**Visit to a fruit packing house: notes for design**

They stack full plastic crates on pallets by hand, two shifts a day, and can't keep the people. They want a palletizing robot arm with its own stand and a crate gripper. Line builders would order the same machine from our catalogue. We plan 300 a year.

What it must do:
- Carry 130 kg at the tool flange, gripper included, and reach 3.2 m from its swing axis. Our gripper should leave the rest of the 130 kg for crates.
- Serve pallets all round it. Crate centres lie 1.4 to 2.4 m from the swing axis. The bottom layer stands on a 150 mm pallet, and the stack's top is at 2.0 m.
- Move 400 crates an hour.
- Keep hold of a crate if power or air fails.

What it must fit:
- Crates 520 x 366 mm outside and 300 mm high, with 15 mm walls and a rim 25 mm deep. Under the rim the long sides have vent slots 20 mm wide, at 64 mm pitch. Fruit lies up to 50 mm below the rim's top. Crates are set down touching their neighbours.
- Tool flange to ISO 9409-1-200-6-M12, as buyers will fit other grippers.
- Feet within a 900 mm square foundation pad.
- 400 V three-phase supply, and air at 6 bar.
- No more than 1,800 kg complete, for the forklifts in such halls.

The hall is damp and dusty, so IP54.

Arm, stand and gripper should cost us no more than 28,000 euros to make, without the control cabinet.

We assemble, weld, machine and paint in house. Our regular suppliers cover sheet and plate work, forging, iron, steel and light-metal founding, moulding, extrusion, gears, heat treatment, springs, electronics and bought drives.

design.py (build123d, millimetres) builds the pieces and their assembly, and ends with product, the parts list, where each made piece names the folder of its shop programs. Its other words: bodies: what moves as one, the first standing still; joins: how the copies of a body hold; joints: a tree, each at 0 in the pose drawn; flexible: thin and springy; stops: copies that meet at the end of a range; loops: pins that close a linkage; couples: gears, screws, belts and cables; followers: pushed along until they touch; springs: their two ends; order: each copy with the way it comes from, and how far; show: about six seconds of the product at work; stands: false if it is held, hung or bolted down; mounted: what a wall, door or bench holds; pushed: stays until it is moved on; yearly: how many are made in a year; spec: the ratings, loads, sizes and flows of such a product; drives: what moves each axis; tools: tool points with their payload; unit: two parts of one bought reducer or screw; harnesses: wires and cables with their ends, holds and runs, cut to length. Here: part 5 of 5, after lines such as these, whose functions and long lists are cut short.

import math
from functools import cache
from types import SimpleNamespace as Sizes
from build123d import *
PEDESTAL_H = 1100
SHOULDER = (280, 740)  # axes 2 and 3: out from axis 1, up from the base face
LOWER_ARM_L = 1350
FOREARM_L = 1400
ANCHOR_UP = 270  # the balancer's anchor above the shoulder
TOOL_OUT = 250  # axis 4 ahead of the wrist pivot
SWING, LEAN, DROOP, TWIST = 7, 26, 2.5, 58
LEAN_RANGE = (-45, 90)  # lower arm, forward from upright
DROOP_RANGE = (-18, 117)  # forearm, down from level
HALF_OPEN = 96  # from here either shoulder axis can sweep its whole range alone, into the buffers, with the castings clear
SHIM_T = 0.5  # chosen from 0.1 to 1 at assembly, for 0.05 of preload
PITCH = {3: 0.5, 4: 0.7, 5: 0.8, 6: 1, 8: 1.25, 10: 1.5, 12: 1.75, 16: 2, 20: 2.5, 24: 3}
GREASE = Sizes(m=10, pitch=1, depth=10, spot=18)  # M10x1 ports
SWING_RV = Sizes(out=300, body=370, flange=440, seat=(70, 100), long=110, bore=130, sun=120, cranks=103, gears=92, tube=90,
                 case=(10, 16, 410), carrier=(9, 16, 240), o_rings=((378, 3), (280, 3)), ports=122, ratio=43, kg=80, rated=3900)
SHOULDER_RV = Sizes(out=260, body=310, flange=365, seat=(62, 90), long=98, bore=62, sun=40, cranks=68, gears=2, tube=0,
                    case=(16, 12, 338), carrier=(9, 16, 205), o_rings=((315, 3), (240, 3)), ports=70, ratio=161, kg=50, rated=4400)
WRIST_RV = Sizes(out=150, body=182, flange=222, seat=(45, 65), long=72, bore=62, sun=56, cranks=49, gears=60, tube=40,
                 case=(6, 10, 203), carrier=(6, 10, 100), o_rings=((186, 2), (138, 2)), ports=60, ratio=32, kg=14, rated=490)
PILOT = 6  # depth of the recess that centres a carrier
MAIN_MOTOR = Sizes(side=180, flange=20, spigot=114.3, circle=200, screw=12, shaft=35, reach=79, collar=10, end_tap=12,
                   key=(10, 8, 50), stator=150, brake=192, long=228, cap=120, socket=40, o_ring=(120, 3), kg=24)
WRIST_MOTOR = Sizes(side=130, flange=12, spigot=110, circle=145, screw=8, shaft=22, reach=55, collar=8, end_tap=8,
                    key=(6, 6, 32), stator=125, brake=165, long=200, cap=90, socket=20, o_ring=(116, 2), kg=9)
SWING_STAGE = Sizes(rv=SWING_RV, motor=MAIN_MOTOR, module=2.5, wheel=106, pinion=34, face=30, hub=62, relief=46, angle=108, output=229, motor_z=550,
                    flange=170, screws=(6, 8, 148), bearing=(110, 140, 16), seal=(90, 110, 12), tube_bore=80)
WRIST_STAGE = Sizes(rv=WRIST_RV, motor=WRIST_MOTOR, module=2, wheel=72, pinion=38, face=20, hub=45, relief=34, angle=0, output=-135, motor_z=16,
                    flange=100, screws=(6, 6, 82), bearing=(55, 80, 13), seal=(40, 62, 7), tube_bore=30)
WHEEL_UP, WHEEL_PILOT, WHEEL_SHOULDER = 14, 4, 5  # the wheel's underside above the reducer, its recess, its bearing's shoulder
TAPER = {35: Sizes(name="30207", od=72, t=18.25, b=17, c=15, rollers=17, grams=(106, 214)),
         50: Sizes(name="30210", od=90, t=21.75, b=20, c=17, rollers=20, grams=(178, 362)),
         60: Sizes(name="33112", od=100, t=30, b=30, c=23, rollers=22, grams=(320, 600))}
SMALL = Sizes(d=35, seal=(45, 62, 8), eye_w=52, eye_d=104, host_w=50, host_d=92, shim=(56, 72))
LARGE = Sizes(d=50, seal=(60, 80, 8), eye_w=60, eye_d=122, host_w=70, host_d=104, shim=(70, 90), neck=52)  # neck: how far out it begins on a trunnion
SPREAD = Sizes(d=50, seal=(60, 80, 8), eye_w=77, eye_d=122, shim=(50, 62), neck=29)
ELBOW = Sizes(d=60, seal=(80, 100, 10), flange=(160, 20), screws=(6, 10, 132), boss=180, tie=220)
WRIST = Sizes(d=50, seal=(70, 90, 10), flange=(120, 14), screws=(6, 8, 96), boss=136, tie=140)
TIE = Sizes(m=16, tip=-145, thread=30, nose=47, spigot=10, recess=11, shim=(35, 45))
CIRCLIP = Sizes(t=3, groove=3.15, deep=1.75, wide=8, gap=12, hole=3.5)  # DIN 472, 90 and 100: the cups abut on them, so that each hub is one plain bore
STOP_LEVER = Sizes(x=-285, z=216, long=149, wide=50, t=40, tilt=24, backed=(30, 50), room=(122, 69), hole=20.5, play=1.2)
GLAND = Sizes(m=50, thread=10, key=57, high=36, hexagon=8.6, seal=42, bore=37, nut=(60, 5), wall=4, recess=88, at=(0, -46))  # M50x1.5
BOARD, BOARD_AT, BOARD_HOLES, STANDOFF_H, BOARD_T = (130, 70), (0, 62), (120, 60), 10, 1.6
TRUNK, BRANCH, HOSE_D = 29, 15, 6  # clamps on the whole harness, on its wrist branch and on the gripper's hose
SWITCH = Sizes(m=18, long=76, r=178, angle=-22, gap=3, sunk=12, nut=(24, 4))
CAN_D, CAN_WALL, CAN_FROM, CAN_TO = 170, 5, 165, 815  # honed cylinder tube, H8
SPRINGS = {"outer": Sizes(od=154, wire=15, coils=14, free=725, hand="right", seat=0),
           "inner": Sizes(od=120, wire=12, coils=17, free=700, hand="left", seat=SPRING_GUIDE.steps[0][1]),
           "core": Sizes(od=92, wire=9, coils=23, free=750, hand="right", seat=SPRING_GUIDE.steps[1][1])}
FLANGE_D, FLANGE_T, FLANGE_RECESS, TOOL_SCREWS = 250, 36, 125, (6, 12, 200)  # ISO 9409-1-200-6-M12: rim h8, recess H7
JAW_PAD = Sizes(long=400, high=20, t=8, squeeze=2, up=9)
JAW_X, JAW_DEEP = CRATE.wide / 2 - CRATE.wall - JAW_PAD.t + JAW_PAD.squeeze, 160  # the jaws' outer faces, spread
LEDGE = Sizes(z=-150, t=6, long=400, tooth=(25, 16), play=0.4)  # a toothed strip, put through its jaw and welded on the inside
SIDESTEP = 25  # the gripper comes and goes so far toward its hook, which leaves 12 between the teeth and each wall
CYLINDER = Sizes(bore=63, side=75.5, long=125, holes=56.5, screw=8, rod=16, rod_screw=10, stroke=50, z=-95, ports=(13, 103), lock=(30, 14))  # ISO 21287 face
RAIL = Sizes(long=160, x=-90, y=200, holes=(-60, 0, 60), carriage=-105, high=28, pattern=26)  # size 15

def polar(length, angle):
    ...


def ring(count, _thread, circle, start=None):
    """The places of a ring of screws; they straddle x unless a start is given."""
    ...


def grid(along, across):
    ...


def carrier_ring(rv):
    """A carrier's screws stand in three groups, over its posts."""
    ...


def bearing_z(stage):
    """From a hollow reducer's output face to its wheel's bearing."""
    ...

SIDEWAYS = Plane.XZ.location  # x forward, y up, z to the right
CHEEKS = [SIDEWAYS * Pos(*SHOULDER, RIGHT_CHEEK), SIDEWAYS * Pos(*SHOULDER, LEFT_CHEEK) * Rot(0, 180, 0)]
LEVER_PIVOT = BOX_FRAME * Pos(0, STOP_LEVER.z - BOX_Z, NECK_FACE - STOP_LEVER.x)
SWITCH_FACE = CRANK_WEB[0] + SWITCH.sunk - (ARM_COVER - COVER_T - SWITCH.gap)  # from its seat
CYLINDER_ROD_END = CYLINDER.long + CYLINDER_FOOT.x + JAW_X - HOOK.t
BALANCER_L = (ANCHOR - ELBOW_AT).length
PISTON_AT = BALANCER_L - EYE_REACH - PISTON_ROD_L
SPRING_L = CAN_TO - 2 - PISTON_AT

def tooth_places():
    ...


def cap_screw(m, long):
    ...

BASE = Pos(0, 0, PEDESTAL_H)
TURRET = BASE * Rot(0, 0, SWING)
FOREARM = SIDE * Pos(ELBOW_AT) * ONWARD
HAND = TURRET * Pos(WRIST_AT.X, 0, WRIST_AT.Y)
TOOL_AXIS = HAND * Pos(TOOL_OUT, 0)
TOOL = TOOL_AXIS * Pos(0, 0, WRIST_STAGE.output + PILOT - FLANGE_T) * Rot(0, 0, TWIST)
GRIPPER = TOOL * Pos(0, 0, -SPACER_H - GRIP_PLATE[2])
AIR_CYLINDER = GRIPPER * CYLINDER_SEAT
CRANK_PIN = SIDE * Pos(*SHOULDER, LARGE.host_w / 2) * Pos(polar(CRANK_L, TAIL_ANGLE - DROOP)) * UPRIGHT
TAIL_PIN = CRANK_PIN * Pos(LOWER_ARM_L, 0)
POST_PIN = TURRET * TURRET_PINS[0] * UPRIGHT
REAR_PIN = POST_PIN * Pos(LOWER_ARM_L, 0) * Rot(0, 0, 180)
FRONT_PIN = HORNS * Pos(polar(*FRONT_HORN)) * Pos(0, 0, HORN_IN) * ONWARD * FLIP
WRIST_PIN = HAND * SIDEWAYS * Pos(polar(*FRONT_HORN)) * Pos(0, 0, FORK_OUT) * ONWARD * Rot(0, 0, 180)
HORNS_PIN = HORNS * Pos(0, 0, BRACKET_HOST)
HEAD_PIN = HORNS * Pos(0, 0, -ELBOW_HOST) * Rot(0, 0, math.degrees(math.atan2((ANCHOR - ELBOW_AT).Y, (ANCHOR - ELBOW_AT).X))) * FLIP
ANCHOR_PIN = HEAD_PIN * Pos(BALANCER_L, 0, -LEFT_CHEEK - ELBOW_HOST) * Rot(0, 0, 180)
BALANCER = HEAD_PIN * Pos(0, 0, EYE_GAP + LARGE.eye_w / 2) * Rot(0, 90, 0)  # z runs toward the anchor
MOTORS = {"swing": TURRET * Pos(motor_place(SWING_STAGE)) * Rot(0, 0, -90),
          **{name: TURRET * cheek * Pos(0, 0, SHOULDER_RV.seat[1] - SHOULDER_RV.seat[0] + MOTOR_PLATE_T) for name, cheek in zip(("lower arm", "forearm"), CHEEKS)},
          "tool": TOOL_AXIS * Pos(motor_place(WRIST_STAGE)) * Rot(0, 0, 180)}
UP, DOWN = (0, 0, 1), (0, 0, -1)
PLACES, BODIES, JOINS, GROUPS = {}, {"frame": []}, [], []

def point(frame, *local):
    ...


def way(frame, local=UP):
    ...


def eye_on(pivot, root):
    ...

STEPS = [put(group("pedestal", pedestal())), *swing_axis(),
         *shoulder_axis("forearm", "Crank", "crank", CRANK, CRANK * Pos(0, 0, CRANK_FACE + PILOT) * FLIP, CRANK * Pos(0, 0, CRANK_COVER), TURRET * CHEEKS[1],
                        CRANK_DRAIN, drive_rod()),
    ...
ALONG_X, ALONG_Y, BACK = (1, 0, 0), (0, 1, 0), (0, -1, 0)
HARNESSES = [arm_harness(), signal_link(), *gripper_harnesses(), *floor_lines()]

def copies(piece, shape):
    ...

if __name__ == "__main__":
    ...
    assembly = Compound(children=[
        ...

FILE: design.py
        *copies("Screw M3x25", cap_screw(3, 25)),  # Screw M3x25
        *copies("Screw M12x110", cap_screw(12, 110)),  # Screw M12x110
        *copies("Screw M3x6", cap_screw(3, 6)),  # Screw M3x6
        *copies("Screw M5x12", cap_screw(5, 12)),  # Screw M5x12
    ])


# ================================================================ product
CREAM, WHITE, NAVY, BLACK = "#e9e4d8 paint", "#dfe2df paint", "#262c4e paint", "#17181f paint"


def made(material, finish, *names):
    return {name: {"folder": name.lower().replace(" ", "_"), "material": material, "finish": finish} for name in names}


def bought(name, material, finish, grams, threads=()):
    return {"bought": name, "material": material, "finish": finish, "grams": round(grams), **({"threads": list(threads)} if threads else {})}


def threads(m, spots, z0, z1, male=False, pitch=None):
    return [{"male": male, "d": m, "pitch": pitch or PITCH[m], "from": [x, y, z0], "to": [x, y, z1]} for x, y in spots]


def reducer_pieces(size, rv, stage=None):
    name, grams, steel = f"two-stage {'hollow ' * bool(stage)}cycloidal reducer {rv.ratio}:1, {rv.rated} N m, with main bearings", 1000 * rv.kg, "bearing steel 100Cr6"
    top = rv.long + WHEEL_UP + WHEEL_PILOT
    return {f"{size} reducer case": bought(name, "ductile iron", CREAM, 0.39 * grams),
            f"{size} reducer seal": bought(name, "rubber NBR", "black rubber", 0.005 * grams),
            f"{size} main bearing": bought(name, steel, "ground steel", 0.03 * grams),
            f"{size} reducer carrier": bought(name, "alloy steel 42CrMo4", "steel", 0.3 * grams, threads(rv.carrier[1], carrier_ring(rv), 0, 26) if stage else ()),
            f"{size} cycloid disc": bought(name, steel, "ground steel", 0.075 * grams),
            f"{size} crankshaft": bought(name, "case-hardening steel 16MnCr5", "blackened steel", 0.014 * grams),
            f"{size} {'centre' if stage else 'input'} gear": bought(name, "case-hardening steel 16MnCr5", "blackened steel", (0.05 if stage else 0.025) * grams,
                                                                   threads(stage.screws[1], ring(*stage.screws), top, top - 14) if stage else ())}


def motor_pieces(size, motor, rating):
    name, grams = f"AC servo motor 400 V {rating}, 3000 rpm at most, with shaft oil seal, 24 V spring brake and absolute encoder", 1000 * motor.kg
    return {f"{size} motor housing": bought(name, "aluminium", BLACK, 0.18 * grams), f"{size} motor stator": bought(name, "copper", "copper", 0.38 * grams),
            f"{size} motor rotor": bought(name, "steel C45", "steel", 0.25 * grams, threads(motor.end_tap, [(0, 0)], -motor.reach, 24 - motor.reach)),
            f"{size} motor bearing": bought(name, "bearing steel 100Cr6", "ground steel", 0.01 * grams), f"{size} motor brake": bought(name, "steel C45", BLACK, 0.15 * grams),
            f"{size} motor encoder": bought(name, "aluminium", "#2b2f3d paint", 0.02 * grams), f"{size} motor seal": bought(name, "rubber NBR", "black rubber", 0.0005 * grams),
            f"{size} motor key": bought("parallel key DIN 6885 A {}x{}x{}".format(*motor.key), "steel C45", "steel", math.prod(motor.key) * 0.0075)}

def bearing_pieces():
    steel, pieces = ("bearing steel 100Cr6", "ground steel"), {}
    for d, b in TAPER.items():
        for part, grams in zip(("Cup", "Cone"), b.grams):
            pieces[f"{part} {b.name}"] = bought(f"taper roller bearing {b.name}, {d} x {b.od} x {b.t}", *steel, grams)
    for gear, name, grams in (("Swing wheel", "ball bearing 6822, 110 x 140 x 16", 250), ("Wrist wheel", "ball bearing 6911, 55 x 80 x 13", 95),
                              ("Pinion", "ball bearing 6013, 65 x 100 x 18", 220)):
        pieces |= {f"{gear} {part} ring": bought(name, *steel, grams) for part in ("outer", "inner")}
    for d, od, wide in [user.seal for user in (SMALL, LARGE, ELBOW, WRIST, SWING_STAGE, WRIST_STAGE)]:
        pieces[f"Lip seal {d}"] = bought(f"rotary shaft seal {d} x {od} x {wide}, type A, nbr", "rubber NBR", "black rubber", (od * od - d * d) * wide / 580)
    for d, od in [user.shim for user in (SMALL, LARGE, SPREAD, TIE)]:
        pieces[f"Shim {d}"] = bought(f"shim ring DIN 988, {d} x {od} x {SHIM_T}", "steel C45", "steel", (od * od - d * d) * SHIM_T / 162)
    return pieces


def hinge(name, on, moves, frame, axis=UP, **more):
    return {"name": name, "type": "hinge", "on": on, "moves": moves, "at": point(frame), "axis": way(frame, axis), **more}


def loop(first, second, frame):
    return {"between": [first, second], "at": point(frame), "axis": way(frame)}


def aim(swing, out, up, twist, aside=0):
    """The joint values that bring the tool flange so far out from axis 1 and so high above the floor, or so far aside of there toward the hook."""
    spot = Vector(out, 0) - polar(aside, twist)
    turn = round(math.degrees(math.atan2(spot.Y, spot.X)), 2)
    swing, out, twist = swing + turn, spot.length, twist - turn
    reach = Vector(out - TOOL_OUT - SHOULDER[0], up - PEDESTAL_H - WRIST_STAGE.output + FLANGE_T - PILOT - SHOULDER[1])
    rise = math.atan2(reach.Y, reach.X) + math.acos((LOWER_ARM_L ** 2 + reach.length ** 2 - FOREARM_L ** 2) / (2 * LOWER_ARM_L * reach.length))
    fall = reach - polar(LOWER_ARM_L, math.degrees(rise))
    return {"swing": swing - SWING, "lower arm": round(90 - math.degrees(rise) - LEAN, 1),
            "forearm": round(-math.degrees(math.atan2(fall.Y, fall.X)) - DROOP, 1), "tool": twist - TWIST}


def jaw_loads(name, side):
    """The crate's weight and its endwise push, on one tooth, and its push across the jaw."""
    tooth = point(GRIPPER, side * (JAW_X + 10), tooth_places()[3], LEDGE.z + LEDGE.t)
    return [{"on": f"{name} ledge-1", "newtons": 800, "way": DOWN, "at": tooth}, {"on": f"{name} ledge-1", "newtons": 1100, "way": way(GRIPPER, ALONG_Y), "at": tooth},
            {"on": f"{name} jaw-1", "newtons": 2200, "way": way(GRIPPER, (-side, 0, 0)), "at": point(GRIPPER, side * JAW_X, 0, LEDGE.z + JAW_PAD.up + JAW_PAD.high / 2)}]


UNION_NAME = "rotary union with slip ring, one air passage and four circuits 24 V 2 A"
CONNECTOR_NAME = "modular heavy-duty connector size 16 B, 690 V, 40 A on the motor contacts, bulkhead housing and hood"
GLAND_NAME = "harness gland M50x1.5, brass, with a sealing insert for 29 mm, IP68"
GUIDE_NAME = "profile rail and carriage 15, standard, 160 long, 11.4 kN"
CYLINDER_NAME = "compact air cylinder 63 x 50 with a lengthened rod, a spring end lock of 2140 N when extended, reed switch and push-in fittings"
ORIGIN = [(0, 0)]

product = {
    "name": "Four-axis palletizing robot on a pedestal",
    "yearly": 300,
    "pieces": {
        **made("mild steel S235", WHITE, "Top plate", "Foot plate", "Leg", "Rail", "Long brace", "Half brace"),
        **made("cast iron", CREAM, "Motor plate"),
        **made("ductile iron", CREAM, "Base", "Turret", "Lower arm", "Crank", "Drive rod"),
        **made("aluminium A356", CREAM, "Forearm", "Elbow bracket", "Wrist housing"),  # T6
        **made("aluminium A356", NAVY, "Connector box"),
        **made("cast steel", CREAM, "Rod eye", "Balancer eye", "Balancer head"),
        **made("mild steel S235", CREAM, "Lower level tube", "Upper level tube", "Can flange", "Drum cover", "Vane cover"),
        **made("structural steel S355", CREAM, "Balancer can", "Stop lever"),
        **made("galvanised steel DX51D", "zinc steel", "Base floor"),
        **made("acetal (POM)", "white plastic", "Spring guide"),
        **made("mild steel S235", NAVY, "Connector plate"),
        **made("mild steel S235", "zinc steel", "Harness bracket", "Cylinder foot"),
        **made("mild steel S235", "#f1eff5 paint", "Comb jaw", "Comb ledge", "Comb strip"),
        **made("mild steel S235", "#7f81a6 paint", "Hook jaw", "Hook ledge", "Hook strip"),
        **made("stainless steel 304", "stainless steel", "Elbow shim", "Wrist shim"),
        **made("steel C45", CREAM, "Small cap", "Large cap", "Bracket cap", "Can end plate"),
        **made("steel C45", "zinc steel", "Small end disc", "Large end disc", "Pinion end disc", "Trunnion end disc"),
        **made("steel C45", "steel", "Piston", "Swing tube", "Wrist tube", "Cup spacer", "Cone spacer", "Tail bush"),
        **made("steel C45", "blackened steel", "Tool flange"),
        **made("alloy steel 42CrMo4", "steel", "Small pin", "Large pin"),
        **made("alloy steel 42CrMo4", CREAM, "Elbow trunnion", "Bracket trunnion", "Wrist trunnion", "Left wrist trunnion"),
        **made("case-hardening steel 16MnCr5", "steel", "Swing wheel", "Swing pinion", "Wrist wheel", "Wrist pinion"),
        **made("hardened shaft steel", "chrome", "Piston rod"),
        **made("spring steel", "blackened steel", "Outer spring", "Inner spring", "Core spring"),
        **made("aluminium 6061-T6", "#a7a9d2 paint", "Gripper plate"),
        **made("aluminium 6061-T6", "#3a3c58 paint", "Gripper spacer"),
        **made("FR4", "green", "Encoder board"),
        **reducer_pieces("Swing", SWING_RV, SWING_STAGE), **reducer_pieces("Shoulder", SHOULDER_RV), **reducer_pieces("Wrist", WRIST_RV, WRIST_STAGE),
        **motor_pieces("Main", MAIN_MOTOR, "5.5 kW, 35 N m and 21 A at 1500 rpm"), **motor_pieces("Wrist", WRIST_MOTOR, "1.5 kW, 7.2 N m and 4.7 A at 2000 rpm"),
        **bearing_pieces(),
        **{name: {"bought": name.replace("Screw", "ISO4762")} for name in PLACES if name.startswith("Screw")},
        **{name: {"bought": name.replace("Countersunk screw", "ISO10642")} for name in PLACES if name.startswith("Countersunk")},
        **{name: {"bought": name.replace("Dowel", "ISO2338")} for name in ("Dowel 16x40", "Dowel 12x100")},
        "Dowel 8x24": bought("diamond locating pin 8 x 24, hardened and ground, shank p6, head e7 with 1 mm lands", "bearing steel 100Cr6", "ground steel", 8),
        "Diamond pin 16x40": bought("diamond dowel pin 16 x 40, hardened and ground, shank p6, head e7 with 1 mm lands", "bearing steel 100Cr6", "ground steel", 47),
        **{name: {"bought": name.replace("O-ring", "ORING")} for name in PLACES if name.startswith("O-ring")},
        "Stud M20x60": {"bought": "ROD M20x60"}, "Washer M16": {"bought": "ISO7089 M16"}, "Clinch nut M6": {"bought": "CLINCH M6"},
        "Pull dowel 20x90": bought("hardened dowel pin 20 m6 x 90 with an M10 pulling thread, ISO 8735", "bearing steel 100Cr6", "ground steel", 210),
        "Eye bolt": bought("eye bolt DIN 580 M24", "steel C45", WHITE, 850, threads(24, ORIGIN, 0, -36, True)),
        "Buffer": bought("polyurethane block buffer 100 x 60 x 60, 95 Shore A, on a steel plate for two M10", "rubber", "black rubber", 620),
        "Low arm buffer": bought("polyurethane block buffer 100 x 60 x 60, 90 Shore A, on a steel plate for two M10", "rubber", "#e6dcc0 plastic", 620),
        "Arm buffer": bought("polyurethane block buffer 100 x 60 x 70, 90 Shore A, on a steel plate for two M10", "rubber", "#e6dcc0 plastic", 690),
        "Jaw pad": bought("self-adhesive sponge rubber strip 20 x 8, neoprene, cut from the roll", "foam", "#d8d8dc plastic", 12),
        **{f"Circlip {d}": bought(f"internal circlip DIN 472, {d} x {CIRCLIP.t}", "spring steel", "blackened steel", 0.43 * d) for d in (90, 100)},
        "Guide ring": bought("piston guide band 10 x 1.5, bronze-filled PTFE, cut from the roll", "PTFE", "brown plastic", 22) | {"flexible": True},
        "Rod wiper": bought("metal-cased rod wiper seal 35 x 45 x 7, nbr", "rubber NBR", "black rubber", 12),
        "Angle switch": bought("inductive safety switch M18x1, 24 V, two outputs, flush, 5 mm range, M12 socket", "stainless steel", "stainless steel", 110,
                               threads(SWITCH.m, ORIGIN, SWITCH_FACE + SWITCH.long, SWITCH_FACE, True, 1)),
        "Switch nut": bought("locknut M18x1 of a sensor", "brass", "nickel", 8, threads(SWITCH.m, ORIGIN, 0, SWITCH.nut[1], pitch=1)),
        "Grease nipple": bought("cone-head grease fitting M10x1", "zinc steel", "zinc steel", 6, threads(GREASE.m, ORIGIN, 0, -5.5, True, GREASE.pitch)),
        "Drain plug": bought("screw plug DIN908 M10x1, steel, hexagon socket 5", "mild steel S235", "zinc steel", 7, threads(GREASE.m, ORIGIN, 0, -8, True, GREASE.pitch)),
        "Taper plug": bought("taper screw plug DIN906 M10x1, steel, hexagon socket 5", "mild steel S235", "zinc steel", 4, threads(GREASE.m, ORIGIN, 0, -8, True, GREASE.pitch)),
        "Guide bush": bought("sintered bronze bush 35 x 41 x 35", "sintered bronze", "bronze", 85),
        **{f"{name} clip": bought(f"cushioned harness clamp for {d} mm, hinged and latching, foot for M6", "zinc steel", "zinc steel", 6 + d / 2)
           for name, d in (("Trunk", TRUNK), ("Branch", BRANCH), ("Tool", HOSE_D))},
        "Bulkhead socket": bought(CONNECTOR_NAME, "aluminium", "#4a5068 paint", 95), "Plug hood": bought(CONNECTOR_NAME, "aluminium", "#4a5068 paint", 300),
        "Contact insert": bought(CONNECTOR_NAME, "PC", "grey plastic", 110),
        "Air bulkhead": bought("bulkhead push-in fitting M16x1.5 for 6 mm hose", "brass", "nickel", 40, threads(16, ORIGIN, 0, -22, True, 1.5)),
        "Bulkhead nut": bought("panel nut M16x1.5 of a bulkhead fitting", "brass", "nickel", 3, threads(16, ORIGIN, 0, -2.8, pitch=1.5)),
        "Gland body": bought(GLAND_NAME, "brass", "nickel", 330, threads(GLAND.m, ORIGIN, 0, -GLAND.thread, True, 1.5)),
        "Gland seal": bought(GLAND_NAME, "rubber", "black rubber", 7),
        "Gland nut": bought("locknut M50x1.5 of a cable gland", "brass", "nickel", 45, threads(GLAND.m, ORIGIN, -GLAND.wall, -GLAND.wall - GLAND.nut[1], pitch=1.5)),
        "Box seal": bought("round sealing cord 3 mm, nbr, spliced to a ring", "rubber NBR", "black rubber", 8),
        "Grommet": bought("rubber wall grommet for a 60 mm hole, 54 bore, 40 mm wall", "rubber", "black rubber", 32),
        "Earth stud": bought("earthing stud M6 with collar, nut and captive toothed washer", "brass", "brass", 10, threads(6, ORIGIN, 0, -10, True)),
        "Earth bar": bought("brass earth bar, five screw terminals for one wire of 1 to 16 mm2 each, two feet for M6", "brass", "brass", 95),
        "Standoff": bought("hexagon standoff M3 x 10, male and female", "brass", "brass", 2, threads(3, ORIGIN, 0, -5, True) + threads(3, ORIGIN, STANDOFF_H, 3)),
        "Union stator": bought(UNION_NAME, "aluminium", "aluminium", 500), "Union rotor": bought(UNION_NAME, "stainless steel", "stainless steel", 450),
        "Guide rail": bought(GUIDE_NAME, "bearing steel", "ground steel", 232),
        "Guide carriage": bought(GUIDE_NAME, "bearing steel", "ground steel", 180, threads(4, grid(RAIL.pattern, RAIL.pattern), RAIL.high, RAIL.high - 5)),
        "Cylinder body": bought(CYLINDER_NAME, "aluminium", "aluminium", 1450, threads(CYLINDER.screw, grid(CYLINDER.holes, CYLINDER.holes), CYLINDER.long, CYLINDER.long - 18)),
        "Cylinder rod": bought(CYLINDER_NAME, "stainless steel", "stainless steel", 300, threads(CYLINDER.rod_screw, ORIGIN, CYLINDER_ROD_END, CYLINDER_ROD_END - 18)),
        "Valve": bought("pneumatic solenoid valve 5/2, G1/8, 24 V DC 3 W, with M8 socket and push-in fittings, a non-return one in its inlet", "aluminium", "aluminium", 160),
    },
    "bodies": BODIES,
    "joins": JOINS,  # glue is retaining compound, on the cable tubes and the union's rotor
    "joints": [
        hinge("swing", "frame", "turret", BASE * Pos(0, 0, SWING_STAGE.output + SWING_RV.long / 2), range=[-180 - SWING, 180 - SWING]),
        hinge("stop lever", "frame", "stop lever", BASE * LEVER_PIVOT, range=[0, 2 * STOP_LEVER.tilt]),
        hinge("lower arm", "turret", "lower arm", TURRET * CHEEKS[0], DOWN, range=[end - LEAN for end in LEAN_RANGE],
              after={"forearm": 90 + sum(LEAN_RANGE) / 2 - HALF_OPEN - DROOP}),
        hinge("forearm", "turret", "crank", TURRET * CHEEKS[1], range=[end - DROOP for end in DROOP_RANGE],
              after={"lower arm": HALF_OPEN + sum(DROOP_RANGE) / 2 - 90 - LEAN}),
        hinge("elbow", "lower arm", "forearm", FOREARM),
        hinge("crank pin", "crank", "drive rod", eye_on(LARGE, CRANK_PIN)),
        hinge("bracket pivot", "lower arm", "elbow bracket", eye_on(SPREAD, HORNS_PIN)),
        hinge("post pin", "turret", "lower rod", eye_on(SMALL, POST_PIN)),
        hinge("front horn pin", "elbow bracket", "upper rod", eye_on(SMALL, FRONT_PIN)),
        hinge("wrist pivot", "forearm", "wrist", HAND * SIDEWAYS),
        hinge("tool", "wrist", "tool", TOOL_AXIS * Pos(0, 0, WRIST_STAGE.output + WRIST_RV.long / 2), range=[-360 - TWIST, 360 - TWIST]),
        hinge("balancer pivot", "lower arm", "balancer", eye_on(LARGE, HEAD_PIN)),
        {"name": "balancer stroke", "type": "slide", "on": "balancer", "moves": "piston", "at": point(BALANCER, 0, 0, CAN_TO), "axis": way(BALANCER),
         "range": [math.floor(LOWER_ARM_L - ANCHOR_UP - BALANCER_L), math.ceil(math.hypot(LOWER_ARM_L, ANCHOR_UP) - BALANCER_L)]},
        {"name": "jaw", "type": "slide", "on": "tool", "moves": "jaw", "at": point(AIR_CYLINDER), "axis": way(AIR_CYLINDER, DOWN), "range": [0, CYLINDER.stroke]},
        hinge("swing wheel", "turret", "swing wheel", BASE * Pos(0, 0, SWING_STAGE.output + bearing_z(SWING_STAGE))),
        hinge("tool wheel", "wrist", "tool wheel", TOOL_AXIS * Pos(0, 0, WRIST_STAGE.output + bearing_z(WRIST_STAGE))),
        *[hinge(f"{axis} rotor", "wrist" if axis == "tool" else "turret", f"{axis} rotor", frame) for axis, frame in MOTORS.items()],
    ],
    "loops": [loop("drive rod", "forearm", eye_on(LARGE, TAIL_PIN)), loop("lower rod", "elbow bracket", eye_on(SMALL, REAR_PIN)),
              loop("upper rod", "wrist", eye_on(SMALL, WRIST_PIN)), loop("piston", "turret", eye_on(SMALL, ANCHOR_PIN))],
    "followers": [{"joint": "stop lever", "between": ["Stop lever-1", "Turret-1"], "pushed": True}],
    "stops": [{"joint": "stop lever", "at": angle, "between": ["Stop lever-1", "Base-1"]} for angle in (0, 2 * STOP_LEVER.tilt)],
    "couples": [
        {"follows": "swing wheel", "drive": "swing", "ratio": -SWING_RV.ratio, "between": ["Swing centre gear-1", "Swing crankshaft-1"], "unit": True},
        {"follows": "swing rotor", "drive": "swing wheel", "ratio": -SWING_STAGE.wheel / SWING_STAGE.pinion, "between": ["Swing pinion-1", "Swing wheel-1"]},
        {"follows": "forearm rotor", "drive": "forearm", "ratio": SHOULDER_RV.ratio, "between": ["Shoulder input gear-1", "Shoulder crankshaft-1"], "unit": True},
        {"follows": "lower arm rotor", "drive": "lower arm", "ratio": -SHOULDER_RV.ratio, "between": ["Shoulder input gear-2", "Shoulder crankshaft-4"], "unit": True},
        {"follows": "tool wheel", "drive": "tool", "ratio": WRIST_RV.ratio, "between": ["Wrist centre gear-1", "Wrist crankshaft-1"], "unit": True},
        {"follows": "tool rotor", "drive": "tool wheel", "ratio": -WRIST_STAGE.wheel / WRIST_STAGE.pinion, "between": ["Wrist pinion-1", "Wrist wheel-1"]},
    ],
    "springs": [{"copy": f"{name.title()} spring-1", "from": ["piston", point(BALANCER, 0, 0, PISTON_AT + spring.seat)],
                 "to": ["balancer", point(BALANCER, 0, 0, PISTON_AT + SPRING_L - spring.seat)]} for name, spring in SPRINGS.items()],
    # Rated: the motor's torque x the ratio x 0.8, or the reducer's rating if that is less; peak: 2.5 times that.
    # Rated torque holds without end to 1500 rpm (2000 at the wrist), and in the motors' intermittent range on to full speed.
    # Within OPENING, weight and payload ask up to 6100 N m of axis 2, or 3200 once the balancer has taken its share, and 3100 N m of axis 3.
    "drives": [{"joint": "swing", "by": ["Main motor stator-1", "Main motor rotor-1"], "rated": 3750, "peak": 9300, "speed": 130, "brake": True},
               {"joint": "lower arm", "by": ["Main motor stator-3", "Main motor rotor-3"], "rated": 4400, "peak": 11000, "speed": 110, "brake": True},
               {"joint": "forearm", "by": ["Main motor stator-2", "Main motor rotor-2"], "rated": 4400, "peak": 11000, "speed": 110, "brake": True},
               {"joint": "tool", "by": ["Wrist motor stator-1", "Wrist motor rotor-1"], "rated": 345, "peak": 860, "speed": 295, "brake": True},
               {"joint": "jaw", "by": ["Cylinder body-1", "Cylinder rod-1"], "rated": 1450, "peak": 1750, "speed": 200}],
    "tools": [{"on": "Tool flange-1", "at": point(TOOL), "payload_kg": 130}],
    "harnesses": HARNESSES,
    "order": GROUPS + STEPS,
    "show": [{"move": {**aim(75, 2300, 1900, 0, SIDESTEP), "jaw": CYLINDER.stroke}, "seconds": 1.1}, {"move": aim(75, 2300, 1250, 0, SIDESTEP), "seconds": 0.6},
             {"move": {**aim(75, 2300, 1250, 0), "jaw": 0}, "seconds": 0.4}, {"move": aim(75, 1900, 2300, 0), "seconds": 0.8},
             {"move": aim(-60, 2500, 2200, 150), "seconds": 1.6}, {"move": aim(-60, 2600, 1000, 150), "seconds": 0.9},
             {"move": {**aim(-60, 2600, 1000, 150, SIDESTEP), "jaw": CYLINDER.stroke}, "seconds": 0.4}, {"move": aim(-60, 2600, 1250, 150, SIDESTEP), "seconds": 0.4},
             {"move": {"swing": 0, "lower arm": 0, "forearm": 0, "tool": 0, "jaw": 0}, "seconds": 1.3}],
    "stands": False,
    "mounted": [f"Foot plate-{k}" for k in (1, 2, 3, 4)],  # each on four floor anchors M20
    "spec": {"grams": 1550000, "volts": 400, "ip": 54, "mates": [["Tool flange-1", "PCD 200"]],
             "loads": [load for name, side in (("Hook", -1), ("Comb", 1)) for load in jaw_loads(name, side)]},
}
